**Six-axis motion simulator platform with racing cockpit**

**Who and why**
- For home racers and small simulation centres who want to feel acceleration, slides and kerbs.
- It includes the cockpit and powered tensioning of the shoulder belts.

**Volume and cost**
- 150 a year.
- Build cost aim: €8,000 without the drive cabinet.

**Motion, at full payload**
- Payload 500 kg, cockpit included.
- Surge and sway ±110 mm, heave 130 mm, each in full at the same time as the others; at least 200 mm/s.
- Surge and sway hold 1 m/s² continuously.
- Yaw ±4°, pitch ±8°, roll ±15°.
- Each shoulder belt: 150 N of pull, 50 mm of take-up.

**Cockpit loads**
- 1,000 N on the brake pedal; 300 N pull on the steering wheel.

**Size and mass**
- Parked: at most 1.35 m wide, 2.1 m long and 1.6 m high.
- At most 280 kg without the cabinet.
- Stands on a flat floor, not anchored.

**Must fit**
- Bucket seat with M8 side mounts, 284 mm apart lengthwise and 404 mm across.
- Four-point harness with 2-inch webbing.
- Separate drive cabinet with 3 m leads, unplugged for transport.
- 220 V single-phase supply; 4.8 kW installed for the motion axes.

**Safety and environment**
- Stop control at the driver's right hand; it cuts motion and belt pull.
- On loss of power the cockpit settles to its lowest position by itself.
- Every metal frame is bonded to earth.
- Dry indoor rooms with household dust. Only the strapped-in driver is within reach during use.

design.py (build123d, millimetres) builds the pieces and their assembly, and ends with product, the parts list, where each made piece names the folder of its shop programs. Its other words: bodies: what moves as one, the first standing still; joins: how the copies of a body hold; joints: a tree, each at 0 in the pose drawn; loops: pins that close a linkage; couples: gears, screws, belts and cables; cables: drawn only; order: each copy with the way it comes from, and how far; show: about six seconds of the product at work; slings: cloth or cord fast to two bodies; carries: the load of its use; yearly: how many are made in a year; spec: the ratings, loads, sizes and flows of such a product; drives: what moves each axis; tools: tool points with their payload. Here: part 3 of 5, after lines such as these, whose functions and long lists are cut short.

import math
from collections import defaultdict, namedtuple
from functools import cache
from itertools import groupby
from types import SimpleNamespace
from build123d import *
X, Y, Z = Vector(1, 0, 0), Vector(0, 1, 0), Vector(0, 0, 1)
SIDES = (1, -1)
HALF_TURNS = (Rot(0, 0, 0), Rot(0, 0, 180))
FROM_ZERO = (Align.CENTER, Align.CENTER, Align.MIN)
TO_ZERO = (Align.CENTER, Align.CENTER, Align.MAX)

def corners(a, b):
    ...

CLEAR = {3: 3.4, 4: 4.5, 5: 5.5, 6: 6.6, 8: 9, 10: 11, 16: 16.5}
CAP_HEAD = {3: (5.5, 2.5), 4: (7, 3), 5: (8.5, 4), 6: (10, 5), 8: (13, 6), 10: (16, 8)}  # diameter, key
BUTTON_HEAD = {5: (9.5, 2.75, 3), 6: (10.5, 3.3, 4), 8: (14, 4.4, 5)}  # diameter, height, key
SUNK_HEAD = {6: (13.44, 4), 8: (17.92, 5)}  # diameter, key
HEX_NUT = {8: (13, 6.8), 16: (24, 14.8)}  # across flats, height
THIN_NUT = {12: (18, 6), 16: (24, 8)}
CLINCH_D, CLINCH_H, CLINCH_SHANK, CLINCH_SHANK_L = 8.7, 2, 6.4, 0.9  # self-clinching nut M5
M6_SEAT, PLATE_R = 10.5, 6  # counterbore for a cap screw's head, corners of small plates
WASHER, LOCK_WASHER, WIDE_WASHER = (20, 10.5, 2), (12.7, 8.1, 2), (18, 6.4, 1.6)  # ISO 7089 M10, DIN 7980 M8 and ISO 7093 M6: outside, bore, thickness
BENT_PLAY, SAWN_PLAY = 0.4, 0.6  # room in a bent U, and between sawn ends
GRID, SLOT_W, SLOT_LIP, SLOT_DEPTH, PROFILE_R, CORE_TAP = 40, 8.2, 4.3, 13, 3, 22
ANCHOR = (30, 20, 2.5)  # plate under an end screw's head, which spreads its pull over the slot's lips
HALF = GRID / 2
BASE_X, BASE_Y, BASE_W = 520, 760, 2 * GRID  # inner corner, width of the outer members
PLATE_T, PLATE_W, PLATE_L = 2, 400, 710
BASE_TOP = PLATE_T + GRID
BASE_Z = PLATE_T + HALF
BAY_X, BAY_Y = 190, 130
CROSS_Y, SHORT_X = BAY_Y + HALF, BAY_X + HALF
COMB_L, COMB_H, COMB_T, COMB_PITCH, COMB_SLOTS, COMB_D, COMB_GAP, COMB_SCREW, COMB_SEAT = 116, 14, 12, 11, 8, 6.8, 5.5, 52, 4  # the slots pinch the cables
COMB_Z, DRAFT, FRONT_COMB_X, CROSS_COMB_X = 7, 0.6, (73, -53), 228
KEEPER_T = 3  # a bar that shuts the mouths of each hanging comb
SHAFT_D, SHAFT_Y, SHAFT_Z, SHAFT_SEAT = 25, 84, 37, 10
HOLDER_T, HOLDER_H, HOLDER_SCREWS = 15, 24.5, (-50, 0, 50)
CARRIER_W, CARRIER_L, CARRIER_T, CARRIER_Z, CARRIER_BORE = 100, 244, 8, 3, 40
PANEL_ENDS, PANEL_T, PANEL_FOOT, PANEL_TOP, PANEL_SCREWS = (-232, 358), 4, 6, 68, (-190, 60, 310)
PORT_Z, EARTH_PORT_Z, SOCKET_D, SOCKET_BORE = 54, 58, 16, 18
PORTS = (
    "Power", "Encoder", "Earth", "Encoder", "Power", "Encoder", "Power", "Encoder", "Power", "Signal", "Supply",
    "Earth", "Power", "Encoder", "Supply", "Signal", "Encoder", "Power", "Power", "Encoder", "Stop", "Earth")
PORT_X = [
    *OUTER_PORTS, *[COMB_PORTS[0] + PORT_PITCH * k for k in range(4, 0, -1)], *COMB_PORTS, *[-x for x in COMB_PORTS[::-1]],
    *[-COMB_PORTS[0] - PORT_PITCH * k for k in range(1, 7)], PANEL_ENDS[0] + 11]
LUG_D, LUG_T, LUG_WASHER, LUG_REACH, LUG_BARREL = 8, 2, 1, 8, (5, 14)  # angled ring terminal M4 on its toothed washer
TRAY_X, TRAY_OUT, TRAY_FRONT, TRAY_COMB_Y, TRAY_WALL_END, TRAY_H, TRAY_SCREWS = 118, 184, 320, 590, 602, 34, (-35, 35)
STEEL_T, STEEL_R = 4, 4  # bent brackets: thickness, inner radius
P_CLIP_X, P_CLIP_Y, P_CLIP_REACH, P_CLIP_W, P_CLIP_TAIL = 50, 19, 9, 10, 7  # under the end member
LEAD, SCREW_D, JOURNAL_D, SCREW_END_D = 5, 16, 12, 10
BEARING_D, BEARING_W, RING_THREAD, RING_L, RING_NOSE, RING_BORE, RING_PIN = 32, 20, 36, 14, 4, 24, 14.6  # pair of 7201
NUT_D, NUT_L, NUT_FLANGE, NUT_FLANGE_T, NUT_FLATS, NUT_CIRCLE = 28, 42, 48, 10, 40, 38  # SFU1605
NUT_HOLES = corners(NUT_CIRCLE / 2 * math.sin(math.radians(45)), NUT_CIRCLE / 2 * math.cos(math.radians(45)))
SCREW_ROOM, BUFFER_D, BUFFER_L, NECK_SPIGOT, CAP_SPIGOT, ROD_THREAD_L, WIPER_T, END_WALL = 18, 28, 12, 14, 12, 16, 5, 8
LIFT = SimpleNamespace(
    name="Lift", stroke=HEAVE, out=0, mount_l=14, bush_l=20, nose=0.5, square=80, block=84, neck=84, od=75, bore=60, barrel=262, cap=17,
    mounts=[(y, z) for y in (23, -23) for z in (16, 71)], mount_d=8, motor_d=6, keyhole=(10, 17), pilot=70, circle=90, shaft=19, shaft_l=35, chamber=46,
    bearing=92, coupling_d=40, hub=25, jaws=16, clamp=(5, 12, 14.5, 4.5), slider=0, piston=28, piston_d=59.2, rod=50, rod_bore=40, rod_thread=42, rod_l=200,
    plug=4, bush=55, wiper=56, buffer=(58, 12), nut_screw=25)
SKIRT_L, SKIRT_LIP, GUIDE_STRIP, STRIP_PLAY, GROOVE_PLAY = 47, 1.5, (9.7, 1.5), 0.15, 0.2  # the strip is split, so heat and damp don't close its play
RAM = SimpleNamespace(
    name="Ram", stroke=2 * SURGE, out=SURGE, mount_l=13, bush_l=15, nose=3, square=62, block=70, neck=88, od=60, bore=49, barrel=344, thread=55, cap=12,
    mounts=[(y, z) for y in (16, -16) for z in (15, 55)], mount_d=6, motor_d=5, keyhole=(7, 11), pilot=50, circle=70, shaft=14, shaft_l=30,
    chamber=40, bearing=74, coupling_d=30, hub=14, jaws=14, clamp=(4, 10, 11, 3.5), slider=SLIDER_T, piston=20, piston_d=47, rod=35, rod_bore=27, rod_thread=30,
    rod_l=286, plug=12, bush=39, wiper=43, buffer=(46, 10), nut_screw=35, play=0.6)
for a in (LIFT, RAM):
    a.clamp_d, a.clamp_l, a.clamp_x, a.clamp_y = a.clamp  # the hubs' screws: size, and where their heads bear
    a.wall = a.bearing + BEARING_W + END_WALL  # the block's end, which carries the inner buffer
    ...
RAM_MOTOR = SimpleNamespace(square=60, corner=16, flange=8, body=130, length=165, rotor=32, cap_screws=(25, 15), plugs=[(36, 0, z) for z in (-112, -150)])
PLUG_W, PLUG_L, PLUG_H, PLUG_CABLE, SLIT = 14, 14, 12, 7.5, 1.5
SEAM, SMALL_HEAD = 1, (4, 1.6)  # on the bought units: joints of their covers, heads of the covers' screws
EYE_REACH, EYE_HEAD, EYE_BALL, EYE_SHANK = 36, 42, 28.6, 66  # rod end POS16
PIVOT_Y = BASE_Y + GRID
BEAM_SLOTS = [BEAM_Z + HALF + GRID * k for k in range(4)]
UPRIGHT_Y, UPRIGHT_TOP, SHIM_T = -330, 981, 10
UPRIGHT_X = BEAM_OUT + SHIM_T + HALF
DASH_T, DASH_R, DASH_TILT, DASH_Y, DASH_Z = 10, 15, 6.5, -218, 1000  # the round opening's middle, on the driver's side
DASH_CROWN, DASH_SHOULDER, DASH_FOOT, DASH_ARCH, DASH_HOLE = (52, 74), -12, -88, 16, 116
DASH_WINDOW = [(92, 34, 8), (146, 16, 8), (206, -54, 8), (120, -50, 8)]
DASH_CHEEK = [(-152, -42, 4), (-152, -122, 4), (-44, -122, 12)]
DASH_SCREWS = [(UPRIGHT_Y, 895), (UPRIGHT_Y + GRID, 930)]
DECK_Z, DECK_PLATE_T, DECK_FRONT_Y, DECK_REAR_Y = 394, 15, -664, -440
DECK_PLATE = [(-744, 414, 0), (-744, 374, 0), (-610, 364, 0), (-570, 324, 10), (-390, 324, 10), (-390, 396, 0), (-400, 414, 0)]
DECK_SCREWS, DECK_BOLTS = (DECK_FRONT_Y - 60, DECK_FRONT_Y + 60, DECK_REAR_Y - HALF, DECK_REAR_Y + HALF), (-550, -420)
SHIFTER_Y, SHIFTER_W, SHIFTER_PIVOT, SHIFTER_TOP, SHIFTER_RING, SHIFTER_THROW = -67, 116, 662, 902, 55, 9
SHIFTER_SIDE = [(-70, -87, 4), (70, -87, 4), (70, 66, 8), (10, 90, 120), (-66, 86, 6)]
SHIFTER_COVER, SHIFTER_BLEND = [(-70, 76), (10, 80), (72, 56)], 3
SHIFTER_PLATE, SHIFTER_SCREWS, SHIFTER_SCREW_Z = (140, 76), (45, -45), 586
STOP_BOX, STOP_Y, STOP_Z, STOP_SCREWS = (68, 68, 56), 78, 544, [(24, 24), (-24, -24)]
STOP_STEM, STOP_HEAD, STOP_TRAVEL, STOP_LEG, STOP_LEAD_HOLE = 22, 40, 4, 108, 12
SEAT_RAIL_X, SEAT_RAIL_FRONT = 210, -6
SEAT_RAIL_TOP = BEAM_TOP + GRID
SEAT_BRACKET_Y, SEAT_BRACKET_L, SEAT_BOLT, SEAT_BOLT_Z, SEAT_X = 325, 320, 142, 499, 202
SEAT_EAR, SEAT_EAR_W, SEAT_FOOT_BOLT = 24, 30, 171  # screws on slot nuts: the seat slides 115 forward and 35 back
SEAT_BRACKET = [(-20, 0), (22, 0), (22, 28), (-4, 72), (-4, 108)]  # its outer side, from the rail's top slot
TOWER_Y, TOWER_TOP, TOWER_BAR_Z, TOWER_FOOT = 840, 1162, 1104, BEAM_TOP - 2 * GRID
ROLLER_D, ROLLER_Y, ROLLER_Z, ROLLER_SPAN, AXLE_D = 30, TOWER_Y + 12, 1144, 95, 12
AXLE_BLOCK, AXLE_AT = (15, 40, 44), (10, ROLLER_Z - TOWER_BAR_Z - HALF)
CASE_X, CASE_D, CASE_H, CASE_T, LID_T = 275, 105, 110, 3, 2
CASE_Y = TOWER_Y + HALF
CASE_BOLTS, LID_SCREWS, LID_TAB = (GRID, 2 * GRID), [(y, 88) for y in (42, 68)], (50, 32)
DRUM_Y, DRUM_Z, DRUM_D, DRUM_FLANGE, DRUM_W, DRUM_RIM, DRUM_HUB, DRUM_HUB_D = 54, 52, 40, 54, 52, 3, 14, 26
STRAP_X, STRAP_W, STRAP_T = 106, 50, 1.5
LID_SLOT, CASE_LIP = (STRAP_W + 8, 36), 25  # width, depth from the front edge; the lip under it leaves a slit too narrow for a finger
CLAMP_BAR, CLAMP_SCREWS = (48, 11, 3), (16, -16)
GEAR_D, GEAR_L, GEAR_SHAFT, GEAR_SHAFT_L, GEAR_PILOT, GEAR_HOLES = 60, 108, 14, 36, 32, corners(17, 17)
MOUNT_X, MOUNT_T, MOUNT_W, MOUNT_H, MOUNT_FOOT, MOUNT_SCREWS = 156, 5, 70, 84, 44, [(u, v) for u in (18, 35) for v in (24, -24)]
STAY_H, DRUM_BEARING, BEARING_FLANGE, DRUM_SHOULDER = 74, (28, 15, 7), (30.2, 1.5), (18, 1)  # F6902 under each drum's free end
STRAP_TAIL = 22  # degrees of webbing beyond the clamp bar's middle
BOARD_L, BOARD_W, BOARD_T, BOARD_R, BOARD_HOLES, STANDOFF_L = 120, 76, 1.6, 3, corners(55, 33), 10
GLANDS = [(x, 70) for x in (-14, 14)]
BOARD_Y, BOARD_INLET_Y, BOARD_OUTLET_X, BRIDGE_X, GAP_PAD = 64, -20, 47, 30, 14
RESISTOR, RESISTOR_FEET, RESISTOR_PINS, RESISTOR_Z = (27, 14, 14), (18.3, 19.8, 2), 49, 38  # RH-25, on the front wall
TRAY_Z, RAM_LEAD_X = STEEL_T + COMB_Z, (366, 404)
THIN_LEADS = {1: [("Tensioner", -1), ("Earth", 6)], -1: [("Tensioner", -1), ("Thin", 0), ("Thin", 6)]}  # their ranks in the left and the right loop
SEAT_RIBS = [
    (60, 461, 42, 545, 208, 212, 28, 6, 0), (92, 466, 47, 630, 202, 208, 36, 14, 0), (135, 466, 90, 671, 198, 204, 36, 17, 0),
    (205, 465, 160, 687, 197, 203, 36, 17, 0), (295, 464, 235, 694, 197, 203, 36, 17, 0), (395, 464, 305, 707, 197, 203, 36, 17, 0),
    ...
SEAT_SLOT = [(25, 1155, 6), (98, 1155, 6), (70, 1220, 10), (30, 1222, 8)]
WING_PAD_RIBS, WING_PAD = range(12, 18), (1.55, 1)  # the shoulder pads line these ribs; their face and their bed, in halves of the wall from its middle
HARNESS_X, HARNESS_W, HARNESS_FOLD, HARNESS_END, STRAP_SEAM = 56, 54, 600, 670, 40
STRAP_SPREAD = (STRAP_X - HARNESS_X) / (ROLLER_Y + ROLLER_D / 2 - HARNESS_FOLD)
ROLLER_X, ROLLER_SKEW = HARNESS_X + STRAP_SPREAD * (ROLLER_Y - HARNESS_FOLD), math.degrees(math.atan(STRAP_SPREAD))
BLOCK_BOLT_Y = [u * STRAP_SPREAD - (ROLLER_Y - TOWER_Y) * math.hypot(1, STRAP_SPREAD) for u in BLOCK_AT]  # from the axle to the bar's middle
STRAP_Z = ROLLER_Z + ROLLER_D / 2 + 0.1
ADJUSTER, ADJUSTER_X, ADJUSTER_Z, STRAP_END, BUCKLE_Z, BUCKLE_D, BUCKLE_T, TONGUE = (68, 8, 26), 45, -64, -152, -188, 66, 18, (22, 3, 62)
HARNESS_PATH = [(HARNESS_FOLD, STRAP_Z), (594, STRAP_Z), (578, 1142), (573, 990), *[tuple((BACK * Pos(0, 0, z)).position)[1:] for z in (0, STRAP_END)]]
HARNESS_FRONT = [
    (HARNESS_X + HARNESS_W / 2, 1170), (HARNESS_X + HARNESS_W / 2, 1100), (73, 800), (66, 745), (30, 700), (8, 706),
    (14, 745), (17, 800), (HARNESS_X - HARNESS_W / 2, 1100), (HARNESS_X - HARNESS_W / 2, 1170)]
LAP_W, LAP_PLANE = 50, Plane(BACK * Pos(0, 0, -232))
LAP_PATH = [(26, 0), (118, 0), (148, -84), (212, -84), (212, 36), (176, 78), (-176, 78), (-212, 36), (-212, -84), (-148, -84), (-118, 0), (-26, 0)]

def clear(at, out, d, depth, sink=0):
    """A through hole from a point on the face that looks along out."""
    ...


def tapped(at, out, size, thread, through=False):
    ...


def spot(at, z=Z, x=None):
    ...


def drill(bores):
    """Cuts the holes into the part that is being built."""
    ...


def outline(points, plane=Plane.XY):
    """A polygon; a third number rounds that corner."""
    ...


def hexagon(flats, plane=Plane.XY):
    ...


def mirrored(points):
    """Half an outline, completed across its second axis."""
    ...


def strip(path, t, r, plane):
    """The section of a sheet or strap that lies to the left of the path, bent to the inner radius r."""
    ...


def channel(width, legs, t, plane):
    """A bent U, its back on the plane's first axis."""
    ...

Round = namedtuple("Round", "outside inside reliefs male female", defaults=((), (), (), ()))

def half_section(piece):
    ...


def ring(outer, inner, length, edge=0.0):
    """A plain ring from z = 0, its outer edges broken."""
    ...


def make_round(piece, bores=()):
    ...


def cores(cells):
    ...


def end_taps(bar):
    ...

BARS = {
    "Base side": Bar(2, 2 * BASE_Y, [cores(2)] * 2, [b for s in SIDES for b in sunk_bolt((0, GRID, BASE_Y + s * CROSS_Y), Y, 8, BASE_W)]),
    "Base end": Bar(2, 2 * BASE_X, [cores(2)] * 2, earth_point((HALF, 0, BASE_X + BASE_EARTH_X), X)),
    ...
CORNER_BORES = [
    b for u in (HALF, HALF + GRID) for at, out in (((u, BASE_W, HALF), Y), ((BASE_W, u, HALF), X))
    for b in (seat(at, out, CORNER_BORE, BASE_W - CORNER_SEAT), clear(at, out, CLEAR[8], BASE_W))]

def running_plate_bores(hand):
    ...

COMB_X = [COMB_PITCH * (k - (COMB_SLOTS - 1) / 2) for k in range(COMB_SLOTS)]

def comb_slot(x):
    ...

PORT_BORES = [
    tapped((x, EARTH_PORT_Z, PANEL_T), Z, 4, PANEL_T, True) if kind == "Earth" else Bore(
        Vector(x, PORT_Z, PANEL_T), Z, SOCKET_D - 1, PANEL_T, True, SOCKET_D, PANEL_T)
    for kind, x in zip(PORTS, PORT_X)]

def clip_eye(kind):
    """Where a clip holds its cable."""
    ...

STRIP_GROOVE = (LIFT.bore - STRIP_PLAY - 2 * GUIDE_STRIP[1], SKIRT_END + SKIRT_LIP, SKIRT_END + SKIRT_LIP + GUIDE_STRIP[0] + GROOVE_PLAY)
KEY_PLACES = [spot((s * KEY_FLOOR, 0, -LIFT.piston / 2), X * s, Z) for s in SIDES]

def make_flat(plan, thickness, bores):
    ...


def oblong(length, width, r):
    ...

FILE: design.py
def deck_plate_bores(hand):
    """Z = 0 is the outer face; X runs along the cockpit."""
    at = lambda y, z: (hand * (y - DECK_FRONT_Y), z - DECK_Z, 0)
    return (
        [clear(at(y, DECK_Z), -Z, CLEAR[8], DECK_PLATE_T, SUNK_HEAD[8][0]) for y in DECK_SCREWS]
        + [clear(at(y, BEAM_SLOTS[3]), -Z, CLEAR[8], DECK_PLATE_T) for y in DECK_BOLTS])


def make_deck_plate(hand=1):
    with BuildPart() as part:
        extrude(outline([(y - DECK_FRONT_Y, z - DECK_Z, r) for y, z, r in DECK_PLATE]), DECK_PLATE_T)
        drill(deck_plate_bores(1))
        if hand < 0:
            mirror(about=Plane.YZ, mode=Mode.REPLACE)
    return part.part


DASH_X = UPRIGHT_X - HALF
DASH_PLACE = Pos(0, DASH_Y, DASH_Z) * Rot(DASH_TILT, 0, 0)
DASH_BORES = [
    clear((DASH_PLACE.inverse() * Pos(s * (DASH_X - DASH_T), y, z)).position, -X * s, CLEAR[8], DASH_T, SUNK_HEAD[8][0]) for s in SIDES for y, z in DASH_SCREWS]


def make_steering_plate():
    """An arched plate whose ends are bent forward into cheeks."""
    flat, bend, reach = DASH_X - DASH_T - DASH_R, DASH_T + DASH_R, -DASH_CHEEK[0][0]
    plan = strip([(DASH_X, -reach), (DASH_X, 0), (-DASH_X, 0), (-DASH_X, -reach)], DASH_T, DASH_R, Plane.XY)
    with BuildPart() as part:
        extrude(plan, DASH_SHOULDER, dir=Z)
        extrude(plan, DASH_FOOT, dir=Z)
        split(bisect_by=Plane.XY.offset(DASH_SHOULDER), keep=Keep.BOTTOM)
        with Locations((0, 0, DASH_FOOT)):
            Box(2 * flat, 2 * reach, -2 * DASH_FOOT, mode=Mode.SUBTRACT)
        with Locations((0, -bend, DASH_FOOT)):
            Box(2 * DASH_X, reach, -2 * DASH_FOOT, align=(Align.CENTER, Align.MAX, Align.CENTER), mode=Mode.SUBTRACT)
        with BuildSketch(Plane.XZ):
            with BuildLine():
                Polyline(*mirrored([(flat, DASH_FOOT), (flat, DASH_SHOULDER), DASH_CROWN]))
                ThreePointArc((-flat, DASH_FOOT), (0, DASH_FOOT + DASH_ARCH), (flat, DASH_FOOT))
            make_face()
            Circle(DASH_HOLE / 2, mode=Mode.SUBTRACT)
            for s in SIDES:
                add(outline([(s * x, z, r) for x, z, r in DASH_WINDOW]), mode=Mode.SUBTRACT)
        extrude(amount=DASH_T, dir=-Y)
        for x in (DASH_X - DASH_T, -DASH_X):
            extrude(outline([(-bend, DASH_FOOT), (-bend, DASH_SHOULDER), *DASH_CHEEK, (-bend - 4, DASH_FOOT)], Plane.YZ.offset(x)), DASH_T, dir=X)
        drill(DASH_BORES)
    return part.part


def make_seat_bracket():
    top = SEAT_BRACKET[-1]
    with BuildPart() as part:
        extrude(strip(SEAT_BRACKET, STEEL_T, STEEL_R, Plane.XZ), SEAT_BRACKET_L / 2, both=True)
        with BuildSketch():
            with Locations((SEAT_BRACKET[0][0] + SEAT_EAR_W / 2, 0)):
                RectangleRounded(SEAT_EAR_W, SEAT_BRACKET_L + 2 * SEAT_EAR, PLATE_R)
        extrude(amount=STEEL_T)
        drill(
            [clear((0, s * SEAT_FOOT_BOLT, 0), -Z, CLEAR[8], STEEL_T) for s in SIDES]
            + [clear((top[0], s * SEAT_BOLT, SEAT_BOLT_Z - SEAT_RAIL_TOP), X, CLEAR[8], STEEL_T) for s in SIDES])
    return part.part


def seat_rib(row, before, after, thick=1.0, ahead=0.0):
    """A closed ring of points round the shell: along the back, over the rim, and home along the inside."""
    back, rim, (wide, rim_wide, wall, swell, crown) = Vector(0, *row[:2]), Vector(0, *row[2:4]), row[4:]
    spine, edge = (Vector(0, after[k] - before[k], after[k + 1] - before[k + 1]).normalized() for k in (0, 2))
    up, out, r = X.cross(spine), X.cross(edge), wall / 2
    root, heart = back + up * r, rim - out * r
    deep, way = (heart - root).length, (heart - root).normalized()
    corner, roll = min(48, deep * 0.5), min(72, deep * 0.3)
    side = lambda d: root + way * d + X * (wide - r + (rim_wide - wide) * d / deep)
    middle = [
        root + X * (wide - r - corner) * 0.7 + spine * crown, side(0) - X * corner * 0.45 + spine * crown * 0.4, side(corner * 0.55), side(deep - roll * 1.25),
        side(deep - roll * 0.95), side(deep - roll * 0.1)]
    normals = [-up, X * 0.4 - up, X - up * 0.4, X, X, X]
    outer = [p + n * thick * (r + swell * (k > 3)) for k, (p, n) in enumerate(zip(middle, normals))]
    inner = [p - n * thick * r for p, n in zip(middle, normals)]
    half = [p + spine * ahead for p in outer + [side(deep) + out * r + X * r * 0.7 * s * thick for s in SIDES] + inner[::-1]]
    return half + [Vector(-p.X, p.Y, p.Z) for p in half[::-1]]


def skinned(ribs):
    """The smooth solid that follows a cage of ribs, the first and the last of which have no thickness."""
    def spans(line, closed):
        n = len(line)
        mid = lambda k: (line[k % n] + line[(k + 1) % n]) / 2 if closed or 0 < k < n - 2 else line[0 if k == 0 else -1]
        return [(mid(k - 1), line[k], mid(k)) for k in (range(n) if closed else range(1, n - 1))]
    rings = [spans(rib, True) for rib in ribs]
    cages = [cage for k in range(len(ribs[0])) for cage in zip(*(spans([r[k][j] for r in rings], False) for j in range(3)))]
    return Solid(Shell([Face.make_bezier_surface([list(line) for line in cage]) for cage in cages]))


SEAT_BORES = [tapped((s * SEAT_X, SEAT_BRACKET_Y + y, SEAT_BOLT_Z), X * s, 8, 16) for s, y in corners(1, SEAT_BOLT)]


@cache
def make_seat():
    rows = SEAT_RIBS
    ribs = [seat_rib(row, rows[max(k - 1, 0)], rows[min(k + 1, len(rows) - 1)]) for k, row in enumerate(rows)]
    with BuildPart() as part:
        add(skinned([seat_rib(rows[0], *rows[:2], 0, -4), *ribs, seat_rib(rows[-1], *rows[-2:], 0, 5)]), clean=False)
        for s in SIDES:
            extrude(outline([(s * x, z, r) for x, z, r in SEAT_SLOT], Plane.XZ.offset(-660)), 90, dir=-Y, mode=Mode.SUBTRACT, clean=False)
        extrude(LAP_PLANE.location * spot((0, LAP_PATH[2][1], 0), X, Z) * oblong(LAP_W + 16, 26, 12), 240, both=True, mode=Mode.SUBTRACT, clean=False)
        with Locations(*[spot(b.at, b.out) for b in SEAT_BORES]):
            Cylinder(11, 24, align=TO_ZERO)
        drill(SEAT_BORES)
    return part.part


def make_cushion(pads):
    """Pads that are sewn edge to edge and bed into the shell."""
    with BuildPart() as part:
        for half, side in pads:
            pad = extrude(outline(side, Plane.YZ), half, both=True, mode=Mode.PRIVATE)
            add(pad.fillet(5, [e for f in pad.faces().filter_by(Axis.X) for e in f.edges()]))
    return part.part


def make_shoulder_pad(hand=1):
    """It lines the inside of a shoulder wing."""
    def rib(k, face, bed):
        face, bed = (seat_rib(SEAT_RIBS[k], SEAT_RIBS[k - 1], SEAT_RIBS[k + 1], thick)[8:13] for thick in (face, bed))
        return [Vector(hand * p.X, p.Y, p.Z) for p in (face + bed[::-1])[::hand]]

    first, last, bed = WING_PAD_RIBS[0], WING_PAD_RIBS[-1], WING_PAD[1]
    with BuildPart() as part:
        add(skinned([rib(first, bed, bed), *[rib(k, *WING_PAD) for k in WING_PAD_RIBS], rib(last, bed, bed)]), clean=False)
    return part.part


def make_shoulder_strap(hand=1):
    with BuildPart() as part:
        extrude(outline(HARNESS_FRONT, Plane.XZ), HARNESS_END, dir=Y)
        extrude(strip(HARNESS_PATH, STRAP_T, 10, Plane.YZ), 100, dir=X, mode=Mode.INTERSECT)
        run_back = [(HARNESS_X + s * HARNESS_W / 2 + STRAP_SPREAD * (y - HARNESS_FOLD), y) for s in SIDES for y in (HARNESS_FOLD, HARNESS_END)[::s]]
        extrude(outline(run_back, Plane.XY.offset(STRAP_Z - STRAP_T)), STRAP_T)
        if hand < 0:
            mirror(about=Plane.YZ, mode=Mode.REPLACE)
    return part.part


def make_lap_belt():
    """It passes through the seat's sides and round its back."""
    with BuildPart() as part:
        extrude(strip(LAP_PATH, STRAP_T, 12, Plane.XY), LAP_W / 2, both=True)
    return part.part


def make_adjuster():
    w, t, h = ADJUSTER
    with BuildPart() as part:
        with Locations((0, -1, 0)):
            Box(w, t, h)
        fillet(part.edges().filter_by(Axis.Y), 4)
        with Locations((0, STRAP_T / 2, 0)):
            Box(w - 8, STRAP_T + 0.2, h, mode=Mode.SUBTRACT)
    return part.part


def make_buckle():
    """The rotary buckle with the four straps' tongues."""
    with BuildPart() as part:
        revolve(outline([(0, 0), (BUCKLE_D / 2, 0), (BUCKLE_D / 2, -12, 3), (25, -12), (25, -BUCKLE_T, 3), (0, -BUCKLE_T)]), Axis.Y)
        with Locations(*[Rot(0, s * angle, 0) for s in SIDES for angle in (24, 140)]):
            Box(*TONGUE, align=(Align.CENTER, Align.MAX, Align.MIN))
    return part.part


SHIFTER_X = -(UPRIGHT_X + HALF + SHIM_T + SHIFTER_W / 2)
SHIFTER_BORES = [tapped((SHIFTER_W / 2, y, SHIFTER_SCREW_Z - SHIFTER_PIVOT), X, 6, 12) for y in SHIFTER_SCREWS]


def make_shifter():
    with BuildPart() as part:
        extrude(outline(SHIFTER_SIDE, Plane.YZ), SHIFTER_W / 2, both=True)
        fillet([edge for side in part.faces().filter_by(Axis.X) for edge in side.edges()], SHIFTER_BLEND)
        for s in SIDES:  # the joint of the top cover
            extrude(strip(SHIFTER_COVER, SEAM, 100, Plane.YZ.offset(s * SHIFTER_W / 2)), SEAM, both=True, mode=Mode.SUBTRACT)
        with BuildSketch(Plane.YZ.offset(SHIFTER_W / 2), Plane.YZ.offset(-SHIFTER_W / 2)):
            Circle(SHIFTER_RING + 2)
            Circle(SHIFTER_RING - 2, mode=Mode.SUBTRACT)
            Rectangle(3 * SHIFTER_RING, 30, mode=Mode.SUBTRACT)
        extrude(amount=2, both=True, mode=Mode.SUBTRACT)
        with Locations((0, -70, 0)), GridLocations(10, 0, 10, 1):
            Box(4, 12, 150, mode=Mode.SUBTRACT)
        extrude(outline(mirrored([(12, -14), (28, 100)]), Plane.YZ), 10.1, both=True, mode=Mode.SUBTRACT)
        Cylinder(6.04, 40.2, rotation=(0, 90, 0), mode=Mode.SUBTRACT)
        drill(SHIFTER_BORES)
    return part.part


def make_shift_lever():
    top = SHIFTER_TOP - SHIFTER_PIVOT
    with BuildPart() as part:
        seam = [(24, top - 23), (24 - SEAM, top - 22), (24, top - 21)]  # under the knob's cap
        revolve(outline([(0, -10), (10, -10), (10, 134), (14, 134), (14, 156), (24, 168, 6), *seam, (24, top, 20), (0, top)], Plane.XZ), Axis.Z)
        Cylinder(6, 40, rotation=(0, 90, 0))
    return part.part


STOP_KNOB = [(STOP_STEM + 4, -20), (STOP_STEM + 4, -16), (STOP_STEM, -16), (STOP_STEM, 14), (STOP_HEAD, 18), (STOP_HEAD, 25), (30, 30), (14, 32)]  # from the lid


STOP_BORES = [tapped((x, STOP_Y + y, 0), -Z, 4, 8) for x, y in STOP_SCREWS]
STOP_BOLTS = [GRID - STOP_LEG + z for z in cores(2)]


def make_stop_bracket():
    """Its leg lies on Y = 0, and the shelf's top on Z = 0."""
    w, reach = STOP_BOX[0], STOP_Y + STOP_BOX[1] / 2
    with BuildPart() as part:
        extrude(strip([(reach, 0), (0, 0), (0, -STOP_LEG)], STEEL_T, STEEL_R, Plane.YZ), w / 2, both=True)
        extrude(outline(mirrored([(w / 2, 0), (w / 2, reach, PROFILE_R)])), STOP_LEG, both=True, mode=Mode.INTERSECT)
        extrude(outline(mirrored([(w / 2, 0), (w / 2, -STOP_LEG, PLATE_R)]), Plane.XZ), reach, both=True, mode=Mode.INTERSECT)
        drill([clear((0, 0, z), -Y, CLEAR[8], STEEL_T) for z in STOP_BOLTS] + [clear(b.at, Z, CLEAR[4], STEEL_T) for b in STOP_BORES]
              + [clear((0, STOP_Y, 0), Z, STOP_LEAD_HOLE, STEEL_T)])
    return part.part


def make_stop_box():
    """Its floor lies on Z = 0."""
    (w, deep, h), (flange, z0), z1 = STOP_BOX, STOP_KNOB[0], STOP_KNOB[1][1]
    with BuildPart() as part:
        with BuildSketch(), Locations((0, STOP_Y)):
            RectangleRounded(w, deep, PROFILE_R)
        extrude(amount=h)
        with Locations((0, STOP_Y, h)):
            Cylinder(STOP_STEM / 2 + 4, 8, align=FROM_ZERO)
            Cylinder(STOP_STEM / 2 + 0.05, -2 * z0, mode=Mode.SUBTRACT)
        with Locations((0, STOP_Y, h + z1)):
            Cylinder(flange / 2 + 0.05, z1 - z0 + STOP_TRAVEL, align=TO_ZERO, mode=Mode.SUBTRACT)
        drill(STOP_BORES)
    return part.part


# ---------------------------------------------------------------- belt tensioner

AXLE_BLOCK_BORES = [
    clear((AXLE_BLOCK[0] / 2, *AXLE_AT), X, AXLE_D + 0.1, AXLE_BLOCK[0]), *[tapped((0, AXLE_AT[0] + v, 0), -Z, 6, 10) for v in BLOCK_BOLT_Y],
    tapped((0, AXLE_AT[0], AXLE_BLOCK[2]), Z, 5, AXLE_BLOCK[2] - AXLE_AT[1] - AXLE_D / 2 + 1, True)]
AXLE = ring(AXLE_D, 0, ROLLER_SPAN + 2 * AXLE_BLOCK[0], 0.5)._replace(inside=())
ROLLER_PLAY = 0.5
ROLLER_L = ROLLER_SPAN - ROLLER_PLAY
ROLLER = ring(ROLLER_D, AXLE_D + ROLLER_PLAY, ROLLER_L, 0.5)


def roller_place(side):
    """The middle of a roller: X runs along its axle, and Y along its strap."""
    return Pos(side * ROLLER_X, ROLLER_Y, ROLLER_Z) * Rot(0, 0, -side * ROLLER_SKEW)


def make_axle_block():
    t, w, h = AXLE_BLOCK
    with BuildPart() as part:
        extrude(outline(mirrored([(w / 2, 0), (w / 2, h, PLATE_R)]), Plane.YZ), t / 2, both=True)
        drill(AXLE_BLOCK_BORES)
    return part.part


STAY_X = STRAP_X - DRUM_W / 2 - DRUM_RIM - DRUM_SHOULDER[1] - BEARING_FLANGE[1] - MOUNT_T
CASE_MOUNT_SCREWS = [(s * (x + u), DRUM_Y + v) for s in SIDES for x in (MOUNT_X, STAY_X) for u, v in MOUNT_SCREWS]
CASE_BORES = [clear((x, BOARD_Y + y, 0), -Z, 4.2, CASE_T) for x, y in BOARD_HOLES] + [clear((x, 0, z), -Y, 12.5, CASE_T) for x, z in GLANDS]

RESISTOR_HOLES = [(s * RESISTOR_FEET[0] / 2, s * RESISTOR_FEET[1] / 2) for s in SIDES]
RESISTOR_PLACE = spot((0, CASE_T, RESISTOR_Z), Y, X)
RESISTOR_BORES = [tapped((RESISTOR_PLACE * Pos(x, y)).position, Y, 3, CASE_T, True) for x, y in RESISTOR_HOLES]


def make_brake_resistor():
    (length, width, height), foot = RESISTOR, RESISTOR_FEET[2]
    with BuildPart() as part:
        extrude(outline(mirrored([(width / 2, 0), (width / 2, height, 4)]), Plane.YZ), length / 2, both=True)
        with Locations(*RESISTOR_HOLES):
            Box(length - RESISTOR_FEET[0], 8, foot, align=FROM_ZERO)
        with Locations(spot((0, 0, height / 2), X)):
            Cylinder(1, RESISTOR_PINS)
        drill([clear((x, y, foot), Z, 3.2, foot) for x, y in RESISTOR_HOLES])
    return part.part

def make_tensioner_case():
    """Floor, front wall with its lip, and two end walls from one blank; the origin is the middle of the front lower edge."""
    relief, top = 3 * CASE_T, CASE_H - LID_T
    with BuildPart() as part:
        extrude(strip([(CASE_LIP, top), (0, top), (0, 0), (CASE_D - LID_T, 0)], CASE_T, CASE_T, Plane.YZ), CASE_X - relief, both=True)
        extrude(channel(2 * CASE_X, CASE_H, CASE_T, Plane.XZ.offset(-relief)), CASE_D - LID_T - relief, dir=Y)
        with Locations((0, 0, top / 2)):
            Box(2 * (CASE_X - CASE_T - 0.5), CASE_T, top - 2 * relief, align=(Align.CENTER, Align.MIN, Align.CENTER))
        drill([clear((s * SEAT_RAIL_X, 0, z), -Y, CLEAR[8], CASE_T) for s in SIDES for z in CASE_BOLTS]
              + [clear((s * CASE_X, y, z), X * s, CLEAR[5], CASE_T) for s in SIDES for y, z in LID_SCREWS]
              + [clear((x, y, 0), -Z, CLEAR[5], CASE_T) for x, y in CASE_MOUNT_SCREWS] + CASE_BORES + RESISTOR_BORES)
    return part.part


LID_X = CASE_X - CASE_T - BENT_PLAY / 2
LID_BORES = [clear((s * LID_X, y, z), X * s, CLINCH_SHANK, LID_T) for s in SIDES for y, z in LID_SCREWS]


def make_tensioner_lid():
    middle = (LID_SCREWS[0][0] + LID_SCREWS[1][0]) / 2
    with BuildPart() as part:
        extrude(strip([(CASE_D, 0), (CASE_D, CASE_H), (0, CASE_H)], LID_T, LID_T, Plane.YZ), LID_X - 0.5, both=True)
        with Locations(*[(s * LID_X, middle, CASE_H) for s in SIDES]):
            Box(12, LID_TAB[0] + 6, 3 * LID_T, mode=Mode.SUBTRACT)
        extrude(channel(2 * LID_X, LID_TAB[1], LID_T, Plane(origin=(0, middle, CASE_H), x_dir=X, z_dir=Y)), LID_TAB[0] / 2, both=True)
        with BuildSketch(Plane.XY.offset(CASE_H)):
            with Locations(*[(s * STRAP_X, 0) for s in SIDES]):
                RectangleRounded(LID_SLOT[0], 2 * LID_SLOT[1], 4)
        extrude(amount=-LID_T, mode=Mode.SUBTRACT)
        drill(LID_BORES)
    return part.part


MOUNT_BORES = [tapped((u, v, 0), -Z, 5, MOUNT_T, True) for u, v in MOUNT_SCREWS]
GEAR_Z = DRUM_Z - CASE_T


def make_gear_mount():
    with BuildPart() as part:
        extrude(strip([(0, MOUNT_H), (0, 0), (MOUNT_FOOT, 0)], MOUNT_T, MOUNT_T, Plane.XZ), MOUNT_W / 2, both=True)
        drill([clear((0, 0, GEAR_Z), -X, GEAR_PILOT + 0.3, MOUNT_T)] + [clear((0, y, GEAR_Z + z), -X, CLEAR[5], MOUNT_T) for y, z in GEAR_HOLES] + MOUNT_BORES)
    return part.part


STAY_SEAT = clear((0, 0, GEAR_Z), -X, DRUM_BEARING[0] - 0.02, MOUNT_T)


def make_drum_stay():
    with BuildPart() as part:
        extrude(strip([(0, STAY_H), (0, 0), (MOUNT_FOOT, 0)], MOUNT_T, MOUNT_T, Plane.XZ), MOUNT_W / 2, both=True)
        drill([STAY_SEAT, *MOUNT_BORES])
    return part.part


DRUM_RACE = [(19, 0), (19, 2), (21, 3.5), (19, 5), (19, DRUM_BEARING[2])]


def make_drum_bearing_inner():
    return make_round(Round(DRUM_RACE, [(DRUM_BEARING[1], 0), DRUM_BEARING[1:]]))


def make_drum_bearing_outer():
    (d, _, w), (flange, t) = DRUM_BEARING, BEARING_FLANGE
    return make_round(Round([(flange, 0), (flange, t), (d, t), (d, w - 0.3), (d - 0.6, w)], [(across + 0.08, z) for across, z in DRUM_RACE]))


GEAR_BORES = [tapped((x, y, 0), Z, 5, 10) for x, y in GEAR_HOLES]
GEAR_OUTPUT = [(30, -16), (30, -8), (GEAR_SHAFT, -8), (GEAR_SHAFT, GEAR_SHAFT_L)]


def make_gearmotor():
    with BuildPart() as part:
        revolve(half_section(Round([
            (44, -GEAR_L), (44, 14 - GEAR_L), (GEAR_D - 3, 14 - GEAR_L), (GEAR_D - 3, -44),
            (GEAR_D, -44), (GEAR_D, 0), (GEAR_PILOT, 0), (GEAR_PILOT, 3)])), Axis.Z)
        revolve(half_section(Round([(d + 0.08, z + dz) for (d, z), dz in zip(GEAR_OUTPUT, (-0.04, 0.04, 0.04, 0))])), Axis.Z, mode=Mode.SUBTRACT)
        drill(GEAR_BORES)
    return part.part


def make_gearmotor_shaft():
    with BuildPart() as part:
        revolve(half_section(Round(GEAR_OUTPUT)), Axis.Z)
        with Locations((GEAR_SHAFT / 2 - 1, 0, 8)):
            Box(2, GEAR_SHAFT, GEAR_SHAFT_L, align=(Align.MIN, Align.CENTER, Align.MIN), mode=Mode.SUBTRACT)
    return part.part


DRUM_L = DRUM_HUB + DRUM_W + 2 * DRUM_RIM
DRUM_AT = MOUNT_X + MOUNT_T - STRAP_X - DRUM_W / 2 - DRUM_RIM - DRUM_HUB  # from the gearmotor's face
JOURNAL_AT, DRUM_SOCKET = DRUM_L + DRUM_SHOULDER[1], GEAR_SHAFT_L - DRUM_AT + 16
DRUM_END = JOURNAL_AT + DRUM_BEARING[2] + 0.5
DRUM = Round(
    [(DRUM_HUB_D - 1, 0), (DRUM_HUB_D, 0.5), (DRUM_HUB_D, DRUM_HUB), (DRUM_FLANGE, DRUM_HUB), (DRUM_FLANGE, DRUM_L), (DRUM_SHOULDER[0], DRUM_L),
     (DRUM_SHOULDER[0], JOURNAL_AT), (DRUM_BEARING[1] + 0.01, JOURNAL_AT), (DRUM_BEARING[1] + 0.01, DRUM_END - 0.5), (DRUM_BEARING[1] - 1, DRUM_END)],
    [(GEAR_SHAFT + 1, 0), (GEAR_SHAFT + 0.02, 0.5), (GEAR_SHAFT + 0.02, DRUM_SOCKET), (0, DRUM_SOCKET), (0, DRUM_END)])
DRUM_MIDDLE = DRUM_L - DRUM_RIM - DRUM_W / 2
DRUM_BORES = [tapped((DRUM_HUB_D / 2, 0, DRUM_HUB / 2), X, 6, 7, True)] + [tapped((DRUM_D / 2, 0, DRUM_MIDDLE + z), X, 5, 9) for z in CLAMP_SCREWS]


def make_drum():
    with BuildPart() as part:
        revolve(half_section(DRUM), Axis.Z)
        with Locations((0, 0, DRUM_HUB + DRUM_RIM)):
            Cylinder(DRUM_FLANGE, DRUM_W, align=FROM_ZERO, mode=Mode.SUBTRACT)
        revolve(half_section(Round([(DRUM_D, DRUM_HUB), (DRUM_D, DRUM_L)], [(DRUM.inside[1][0], DRUM_HUB), *DRUM.inside[2:4], (0, DRUM_L)])), Axis.Z)
        drill(DRUM_BORES)
    return part.part


def make_clamp_bar():
    length, width, t = CLAMP_BAR
    return make_flat(oblong(length, width, 2), t, [clear((x, 0, t), Z, CLEAR[5], t) for x in CLAMP_SCREWS])


def make_tension_strap(hand=1):
    """From the harness over the roller, down to the drum and under it to the clamp bar, which winds up and over as the drum pulls."""
    drum, roller = Vector(CASE_Y + DRUM_Y, TOWER_FOOT + DRUM_Z), roller_place(1)
    r, q, reach = DRUM_D / 2, STRAP_Z - ROLLER_Z, (ROLLER_Y - HARNESS_END + STRAP_SEAM) * math.hypot(1, STRAP_SPREAD)
    tail = Vector(1, 0).rotate(Axis.Z, STRAP_TAIL)
    with BuildPart() as part:
        with BuildSketch(Plane(roller * Plane.YZ.location)):
            with BuildLine():
                for over in (q, q + STRAP_T):
                    Line((-reach, over), (0, over))
                    RadiusArc((0, over), (over, 0), over)
                Line((-reach, q), (-reach, q + STRAP_T))
                Line((q, 0), (q + STRAP_T, 0))
            make_face()
        extrude(amount=STRAP_W / 2, both=True)
        with BuildSketch(roller * Pos(0, q + STRAP_T / 2), Pos(STRAP_X, drum.X - r - STRAP_T / 2, drum.Y)):
            Rectangle(STRAP_W, STRAP_T)
        loft(ruled=True)
        with BuildSketch(Plane.YZ.offset(STRAP_X)):
            with BuildLine():
                for under in (r, r + STRAP_T):
                    ThreePointArc(drum + Vector(-under, 0), drum + Vector(0, -under), drum + tail * under)
                for way in (Vector(-1, 0), tail):
                    Line(drum + way * r, drum + way * (r + STRAP_T))
            make_face()
        extrude(amount=STRAP_W / 2, both=True)
        drill([clear((STRAP_X + x, drum.X + r + STRAP_T, drum.Y), Y, 5, 2 * STRAP_T) for x in CLAMP_SCREWS])
        if hand < 0:
            mirror(about=Plane.YZ, mode=Mode.REPLACE)
    return part.part


def make_driver_board():
    return make_flat(oblong(BOARD_L, BOARD_W, BOARD_R), BOARD_T, [clear((x, y, 0), -Z, 3.2, BOARD_T) for x, y in BOARD_HOLES])


def make_gap_pad():
    """It leads a bridge's heat from the board's underside into the case's floor."""
    return make_flat(oblong(GAP_PAD, 2 * GAP_PAD, 1), STANDOFF_L - CASE_T, [])


# ---------------------------------------------------------------- standard parts

def make_socket_screw(side, key, top, deep):
    with BuildPart() as part:
        revolve(half_section(Round(side)), Axis.Z)
        extrude(hexagon(key, Plane.XY.offset(top)), -deep, mode=Mode.SUBTRACT)
    return part.part


def make_cap_screw(d, length):
    head, key = CAP_HEAD[d]
    return make_socket_screw([(d, -length), (d, 0), (head, 0), (head, d * 0.9), (head - d * 0.2, d)], key, d, d * 0.55)


def make_button_screw(d, length):
    head, height, key = BUTTON_HEAD[d]
    return make_socket_screw(
        [(d, -length), (d, 0), (head, 0), (head, height * 0.15), (head * 0.8, height * 0.62), (key * 1.25, height)], key, height, height * 0.6)


def make_sunk_screw(d, length):
    head, key = SUNK_HEAD[d]
    return make_socket_screw([(d, -length), (d, (d - head) / 2), (head, 0)], key, 0, d * 0.35)


def make_set_screw(d, length):
    return make_socket_screw([(d - 1.2, -length), (d, 0.6 - length), (d, 0)], d / 2, 0, 2)


def make_hex_bolt(d, length):
    with BuildPart() as part:
        extrude(hexagon(HEX_NUT[d][0]), 10)
        Cylinder(d / 2, length, align=TO_ZERO)
    return part.part


def make_nut(d, flats, height):
    with BuildPart() as part:
        extrude(hexagon(flats), height)
        Hole(d / 2)
    return part.part


def make_clinch_nut():
    return make_round(Round([(CLINCH_SHANK, -CLINCH_SHANK_L), (CLINCH_SHANK, 0), (CLINCH_D, 0), (CLINCH_D, CLINCH_H)], [(5, -CLINCH_SHANK_L), (5, CLINCH_H)]))


def make_standoff():
    return make_round(ring(4.2, 3, STANDOFF_L))


def make_gland():
    with BuildPart() as part:
        revolve(half_section(Round([(12, -8), (12, 5.5), (16.7, 5.5), (16.7, 16), (12, 22)])), Axis.Z)
        extrude(hexagon(15), 3.5)
        Hole(3.6)
    return part.part


# ---------------------------------------------------------------- where each copy stands, and how it gets there

PLACES, BODIES, WAYS, NUTS, LEADS = defaultdict(list), defaultdict(list), {}, defaultdict(list), {}
JOINS, JOINTS, LOOPS, COUPLES, DRIVES, ORDER = [], [], [], [], [], []


def listed(v):
    return [round(c, 5) + 0 for c in Vector(v)]


def point(place, at):
    return (place * Pos(Vector(at))).position


def heading(place, way):
    return point(place, way) - place.position


def put(piece, body, place, way=Z, travel=60):
    """One copy. It comes from way, which is given in the piece's own axes."""
    PLACES[piece].append(place)
    name = f"{piece}-{len(PLACES[piece])}"
    BODIES[body].append(name)
    WAYS[name] = (listed(heading(place, way)), travel)
    return name


def screws(piece, body, place, points, out=Z, travel=None):
    """Screws whose heads bear at these points of a place and look along out."""
    return [put(piece, body, place * spot(at, out), Z, travel or int(piece.rpartition("x")[2]) + 2) for at in points]


def screws_in(piece, body, place, bores, lift=0.0):
    """Screws in a piece's holes, their heads lift above the holes' mouths."""
    return [name for b in bores for name in screws(piece, body, place, [b.at + b.out * lift], b.out)]


def slot_nuts(size, host, body, points, out, count=1):
    """Nuts under these points of a profile's face; they slide in from its far end."""
    piece, _, number = host.rpartition("-")
    along = heading(PLACES[piece][int(number) - 1], Z)
    kind = "Double slot nut M8" if count == 2 else f"Slot nut M{size}"
    NUTS[host] += [put(kind, body, spot(at, out, along), X, BARS[piece].length + 20) for at in points]


def steps(*items):
    """Each item is a copy, a group, or a list of copies that don't hinder each other."""
    out = []
    for item in items:
        for (way, travel), names in groupby(sorted([item] if isinstance(item, str) else item, key=WAYS.get), key=WAYS.get):
            out.append({"put": list(names), "from": way, "travel": travel} if travel else {"put": list(names), "in_place": way})
    return [{"put": out[0]["put"]}, *out[1:]]


def group(name, way, travel, *items):
    ORDER.append({"group": name, "steps": steps(*items)})
    WAYS["@" + name] = (listed(way), travel)
    return "@" + name


def with_nuts(host, way, travel, *items):
    """A profile with its slot nuts and end screws, built aside."""
    return group(host.lower().replace("-", " "), way, travel, host, *[NUTS[host]] * bool(NUTS[host]), *items)


def end_screws(bar, place, slots):
    """Button screws on anchor plates, which go into the next profile's slot. Slots: the way that it runs, at the start and at the end."""
    pairs = []
    for b in end_taps(BARS[bar]):
        at = spot(point(place, b.at + b.out * SLOT_LIP), heading(place, b.out), slots[b.out == Z])
        plate, (screw,) = put("Anchor plate", "cockpit", at, -Z, 30), screws("Button screw M8x25", "cockpit", at, [(0, 0, ANCHOR[2])])
        pairs.append(group(plate.lower().replace("-", " "), heading(at, Z), 25, screw, plate))
    return pairs


def end_cap(cells, host, place):
    name = put(f"End cap {cells * GRID}", "cockpit", place, Z, 12)
    JOINS.append([name, host, "press"])
    return name


def sunk(bar):
    """The counterbores of a profile, each taken down to its floor."""
    return [b._replace(at=b.at - b.out * b.depth) for b in BARS[bar].bores if b.flat]


def locked_bolts(piece, place, bores):
    """Lock washers, and the bolts on them."""
    return (
        [put("Lock washer M8", "cockpit", place * spot(b.at, b.out), Z, SLOT_DEPTH + 2) for b in bores],
        screws_in(piece, "cockpit", place, bores, LOCK_WASHER[2]))


def joint(name, kind, on, moves, at, axis, limits=None, **more):
    JOINTS.append({
        "name": name, "type": kind, "on": on, "moves": moves, "at": listed(at), "axis": listed(axis), **({"range": limits} if limits else {}), **more})


def actuator(a, m, name, place, body, rod, motor_turn=0, plug_way=Y):
    """Everything from the motor to the rod's plug. Gives the copies in their order."""
    screw, kind, at = f"{name} screw", a.name, lambda z, turn=0: place * Pos(0, 0, z) * Rot(0, 0, turn)
    nut_at, hub_at, far = a.nut + a.out, a.coupling_at + a.hub, a.stroke + 220
    block = put(f"{kind} block", body, place)
    bearing = [put("Screw bearing outer", body, at(a.bearing), -Z, 120), put("Screw bearing inner", screw, at(a.bearing), -Z, 120)]
    retainer = put("Bearing retainer", body, at(a.bearing), -Z, 100)
    inner_buffer = put("Inner buffer", body, at(a.wall), Z, 20)
    spindle, nut = put(f"{kind} ball screw", screw, at(a.bearing)), put(f"{kind} ball nut", rod, at(nut_at))
    collar = put("Screw collar", screw, at(a.bearing + BEARING_W), -Z, 60)
    piston = put(f"{kind} piston", rod, at(a.rod_at + a.out), Z, far)
    if a is LIFT:
        keys = [put("Lift key", rod, at(a.rod_at) * p, Z, 10) for p in KEY_PLACES]
        guide_strip = put("Guide strip", rod, at(a.rod_at + STRIP_GROOVE[1] + GROOVE_PLAY / 2))
        WAYS[guide_strip] = ("wound", 0)
        JOINS.extend([key, piston, "glue"] for key in keys)
        guides = [piston, keys, guide_strip]
    else:
        guides = [put(f"{kind} slider", rod, at(nut_at + NUT_FLANGE_T), Z, far), piston]
    nut_screws = screws(f"Cap screw M5x{a.nut_screw}", rod, at(nut_at), [(x, y, 0) for x, y in NUT_HOLES], -Z)
    locknut = put("Locknut M12x1", screw, at(a.bearing - THIN_NUT[12][1]), -Z, 100)
    hubs = [put(f"{kind} motor hub", screw, at(hub_at)), put(f"{kind} screw hub", screw, at(hub_at + a.jaws))]
    hub_screws = screws(
        f"Cap screw M{a.clamp_d}x{a.clamp_l}", screw, place, [(a.clamp_x, a.clamp_y, a.coupling_at + z) for z in (a.hub / 2, a.hub * 1.5 + a.jaws)], Y, 25)
    coupling = group(f"{name} coupling", heading(place, -Z), 90, [*hubs, put(f"{kind} spider", screw, at(hub_at))], hub_screws)
    tube = put(f"{kind} rod", rod, at(a.rod_at + a.out), Z, far)
    barrel = put(f"{kind} barrel", body, at(a.neck), Z, a.rod_l + far)
    cap = put(f"{kind} cap", body, at(a.cap_at))
    bush = put(f"{kind} bush", body, at(a.cap_at + a.cap - WIPER_T - a.bush_l), Z, 30)
    wiper = put(f"{kind} wiper", body, at(a.cap_at + a.cap - WIPER_T), Z, 10)
    outer = put(f"{kind} buffer", body, at(a.cap_at - CAP_SPIGOT - a.buffer[1]), -Z, 10)
    plug = put(f"{kind} plug", rod, at(a.plug_at + a.out), Z, 20)
    motor = [put(f"{kind} motor", body, at(0, motor_turn), -Z, 40), put(f"{kind} motor shaft", screw, at(0), -Z, 40)]
    motor_screws = screws(f"Cap screw M{a.motor_d}x16", body, at(-m.flange), [(x, y, 0) for x, y in a.motor_holes], -Z)
    plugs = [put(plug_kind, body, at(0, motor_turn) * spot(p, X, plug_way), Z, 8) for plug_kind, p in zip(("Power plug", "Encoder plug"), m.plugs)]
    JOINS.extend([
        [inner_buffer, block, "glue"], [outer, cap, "glue"], [bush, cap, "press"],
        [wiper, cap, "press"], [hubs[0], motor[1], "clamp"], [hubs[1], spindle, "clamp"]])
    if a is LIFT:  # the barrel is warmed to go on, and the cap is pressed in with its holes square to the block
        JOINS.extend([[barrel, block, "press"], [cap, barrel, "press"]])
    JOINS.extend([p, motor[0], "press"] for p in plugs)  # pushed in, and locked by their own screws
    axis = heading(place, Z)
    joint(screw, "hinge", body, screw, point(place, (0, 0, a.bearing + BEARING_W / 2)), axis)
    COUPLES.append({"follows": screw, "drive": name, "ratio": (1 if name == "surge" else -1) * 360 / LEAD, "between": [spindle, nut], "unit": True})
    DRIVES.append({"joint": name, "by": motor, **(LIFT_RATING if a is LIFT else RAM_RATING), "brake": False})
    LEADS[name] = [point(at(0, motor_turn) * spot(p, X, plug_way), (PLUG_L, 0, PLUG_CABLE)) for p in m.plugs]
    return SimpleNamespace(plug=plug, items=[
        block, bearing, inner_buffer, group(f"{name} spindle", axis, 90, [spindle, nut], collar, *guides, nut_screws), locknut, retainer, coupling,
        tube, barrel, group(f"{name} cap", axis, a.out + 40, cap, bush, wiper, outer), plug, motor, motor_screws, plugs])


def ram(name, place, body, rod, eye_axis):
    """A 250 mm actuator with its rod end."""
    built = actuator(RAM, RAM_MOTOR, name, place, body, rod)
    end = RAM.plug_at + RAM.plug + RAM.out
    eye = place * spot((0, 0, end + EYE_REACH), eye_axis, Z)
    locknut = put("Thin nut M16", rod, place * Pos(0, 0, end), -Z, 45)
    built.eye = [put("Rod end", rod, eye), put("Rod end ball", "middle frame", eye)]
    built.items.append(group(f"{name} eye", heading(place, Z), 35, built.eye, locknut))
    return built


def combs(host, body, place, middles, hanging=False):
    """Cable combs along X of a place on a profile's slot. Those that hang are shut by a keeper."""
    holes = [x + s * COMB_SCREW for x in middles for s in SIDES]
    slot_nuts(5, host, body, [point(place, (x, 0, 0)) for x in holes], heading(place, Z))
    row = [put("Cable comb", body, place * Pos(x, 0, 0), Z, 10) for x in middles]
    if not hanging:
        return row, screws("Cap screw M5x12", body, place, [(x, 0, COMB_SEAT) for x in holes], travel=24)
    keepers = [put("Comb keeper", body, place * Pos(x, 0, COMB_H), Z, 10) for x in middles]
    return row, keepers, screws("Cap screw M5x25", body, place, [(x, 0, COMB_H + KEEPER_T) for x in holes])


def screwed_on(piece, body, place, host=None):
    """A lug or clip with its screw, in a tapped hole or on a profile's slot."""
    if host:
        slot_nuts(4, host, body, [place.position], heading(place, Z))
    return put(piece, body, place, Z, 10), screws("Cap screw M4x10" if host else "Cap screw M4x6", body, place, [(0, 0, LUG_T)])


def earth_lug(name, body, place):
    LEADS[name] = point(place, (LUG_REACH, 0, LUG_BARREL[1]))
    return screwed_on("Earth lug", body, place)


def earth_points(bar, place, ways):
    """The places of the lugs on a profile's earth points; ways: where their barrels lie."""
    return [spot(point(place, b.at), heading(place, b.out), way) for b, way in zip(sunk(bar), ways)]


def cable_sleeve(kind, body, comb, at):
    """It fills a comb's slot round a thin lead, which runs along Y."""
    name = put(f"{kind} cable sleeve", body, spot(Vector(at) - Y * COMB_T / 2, Y), Z, 20)
    JOINS.append([name, comb, "press"])  # slit, and squeezed in through the slot's mouth with its lead
    return name


def p_clip(name, body, place, host=None, kind="P-clip"):
    LEADS[name] = point(place, clip_eye(kind))
    return screwed_on(kind, body, place, host)


LIFT_RATING, RAM_RATING = {"rated": 1960, "peak": 2940, "speed": 250}, {"rated": 785, "peak": 785, "speed": 250}
HERE = Pos()

# Base frame
base = SimpleNamespace(
    sides=[], ends=[], crosses=[], shorts=[], holders=[], corners=[], plates=[], caps=[], combs=[],
    comb_screws=[], plate_screws=[], corner_screws=([], []), bolts=([], [], []))
for turn, end_combs in zip(HALF_TURNS, (FRONT_COMB_X, [0])):
    side, cross, short = (
        turn * spot((BASE_X + GRID, -BASE_Y, BASE_Z), Y, Z), turn * spot((-BASE_X, -CROSS_Y, BASE_Z), X, Z), turn * spot((SHORT_X, -BAY_Y, BASE_Z), Y, Z))
    base.sides.append(put("Base side", "base", side))
    base.ends.append(put("Base end", "base", turn * spot((-BASE_X, -PIVOT_Y, BASE_Z), X, Z)))
    base.crosses.append(put("Base cross", "base", cross))
    base.shorts.append(put("Base short", "base", short, X))
    base.holders.append(put("Shaft holder", "base", turn * Pos(BAY_X - HOLDER_T, 0, SHAFT_Z)))
    bolted = [
        ("Cap screw M8x45", "Base cross", cross, base.crosses), ("Cap screw M6x40", "Base short", short, base.shorts),
        ("Cap screw M8x85", "Base side", side, base.sides)]
    for bolts, (screw, bar, place, host) in zip(base.bolts, bolted):
        bolts += screws_in(screw, "base", place, sunk(bar))
        for b in sunk(bar)[1:2] if bar == "Base short" else sunk(bar):
            base.caps.append(put("Hole cap", "base", place * spot(b.at + b.out * b.depth, b.out), Z, 8))
            JOINS.append([base.caps[-1], host[-1], "press"])
    for host, y, middles in ((base.ends[-1], -BASE_Y - HALF, end_combs), (base.crosses[-1], -CROSS_Y, (CROSS_COMB_X, -CROSS_COMB_X))):
        pair, pair_screws = combs(host, "base", turn * Pos(0, y, BASE_TOP), middles)
        base.combs += pair
        base.comb_screws += pair_screws
for k, (s, t) in enumerate([(1, 1), (-1, 1), (-1, -1), (1, -1)]):
    corner = Pos(s * BASE_X, t * BASE_Y, PLATE_T) * Rot(0, 0, 90 * k)
    base.corners.append(put("Corner", "base", corner))
    for b in CORNER_BORES[::2]:
        base.corner_screws[abs(heading(corner, b.out).X) > 0.5].extend(screws("Button screw M8x20", "base", corner, [b.at - b.out * b.depth], b.out, BASE_W))
    plate = HALF_TURNS[t < 0] * Pos(s * t * (BASE_X + BASE_W - PLATE_W), BAY_Y, 0)
    base.plates.append(put("Running plate A" if s == t else "Running plate B", "base", plate, -Z, 10))
    base.plate_screws += screws_in("Countersunk screw M6x14", "base", plate, running_plate_bores(s * t))
    for b in running_plate_bores(s * t):
        at = point(plate, b.at + Z * PLATE_T)
        slot_nuts(6, base.sides[s < 0] if abs(at.X) > BASE_X else base.ends[t > 0] if abs(at.Y) > BASE_Y else base.crosses[t > 0], "base", [at], -Z)
PANEL = spot((0, BASE_Y + BASE_W + PANEL_T, 0), -Y, X)
panel_items = [put("Connector panel", "base", PANEL), []]
for number, (kind, b) in enumerate(zip(PORTS, PORT_BORES)):
    if kind == "Earth":
        panel_items += earth_lug(number, "base", PANEL * spot(b.at, Z, -Y))
    else:
        panel_items[1].append(put(f"{kind} socket", "base", PANEL * Pos(b.at), Z, 15))
        LEADS[number] = point(PANEL, b.at + Z * SOCKET_BORE)
slot_nuts(8, base.ends[1], "base", [point(PANEL, (x, BASE_Z, PANEL_T)) for x in PANEL_SCREWS], Y)
panel_items = [group("connector panel", Y, 30, *panel_items), screws("Button screw M8x16", "base", PANEL, [(x, BASE_Z, 0) for x in PANEL_SCREWS], -Z),
               *earth_lug("base", "base", *earth_points("Base end", PLACES["Base end"][1], [Y]))]
rear_comb = base.combs[len(FRONT_COMB_X) + 2]
tray_items = [[
    cable_sleeve(kind, "base", rear_comb, (comb_slot(PORT_X[number]), BASE_Y + HALF, BASE_TOP + COMB_Z)) for kind, number in (("Thin", 10), ("Earth", 11))]]
for s, name in zip(SIDES, ("Left", "Right")):
    bolts, comb_place = [(s * (TRAY_X + x), BASE_Y, BASE_Z) for x in TRAY_SCREWS], Pos(s * TRAY_X, TRAY_COMB_Y, STEEL_T)
    slot_nuts(6, base.ends[1], "base", bolts, -Y)
    tray, comb = put(f"{name} cable tray", "base", HERE, Z, 50), put("Cable comb", "base", comb_place, Z, 10)
    tray_items += [
        tray, screws("Button screw M6x12", "base", Pos(0, -STEEL_T, 0), bolts, -Y), comb,
        [cable_sleeve(kind, "base", comb, point(comb_place, (s * COMB_X[1 + rank], 0, COMB_Z))) for kind, rank in THIN_LEADS[s]],
        put("Comb keeper", "base", comb_place * Pos(0, 0, COMB_H), Z, 10),
        screws("Cap screw M5x20", "base", comb_place, [(t * COMB_SCREW, 0, COMB_H + KEEPER_T) for t in SIDES])]
for turn, end, name in zip(HALF_TURNS, base.ends, ("front ram", "rear ram")):
    for k, x in enumerate(RAM_LEAD_X):
        tray_items += p_clip(f"{name} clip {k}", "base", turn * spot((-x - P_CLIP_REACH, -BASE_Y - HALF, BASE_TOP), Z, X), end, "Servo cable clip")

# The pivot's cross slide
CARRIER = Pos(0, 0, CARRIER_Z)
shafts = [put("Guide shaft", "base", Pos(0, s * SHAFT_Y, SHAFT_Z), X, BAY_X + 40) for s in SIDES]
bumpers = [put("Shaft bumper", "base", spot((s * (BAY_X - HOLDER_T), t * SHAFT_Y, SHAFT_Z), -X * s), -Z, 35) for s, t in corners(1, 1)]
JOINS += [[b, shafts[k % 2], "glue"] for k, b in enumerate(bumpers)]
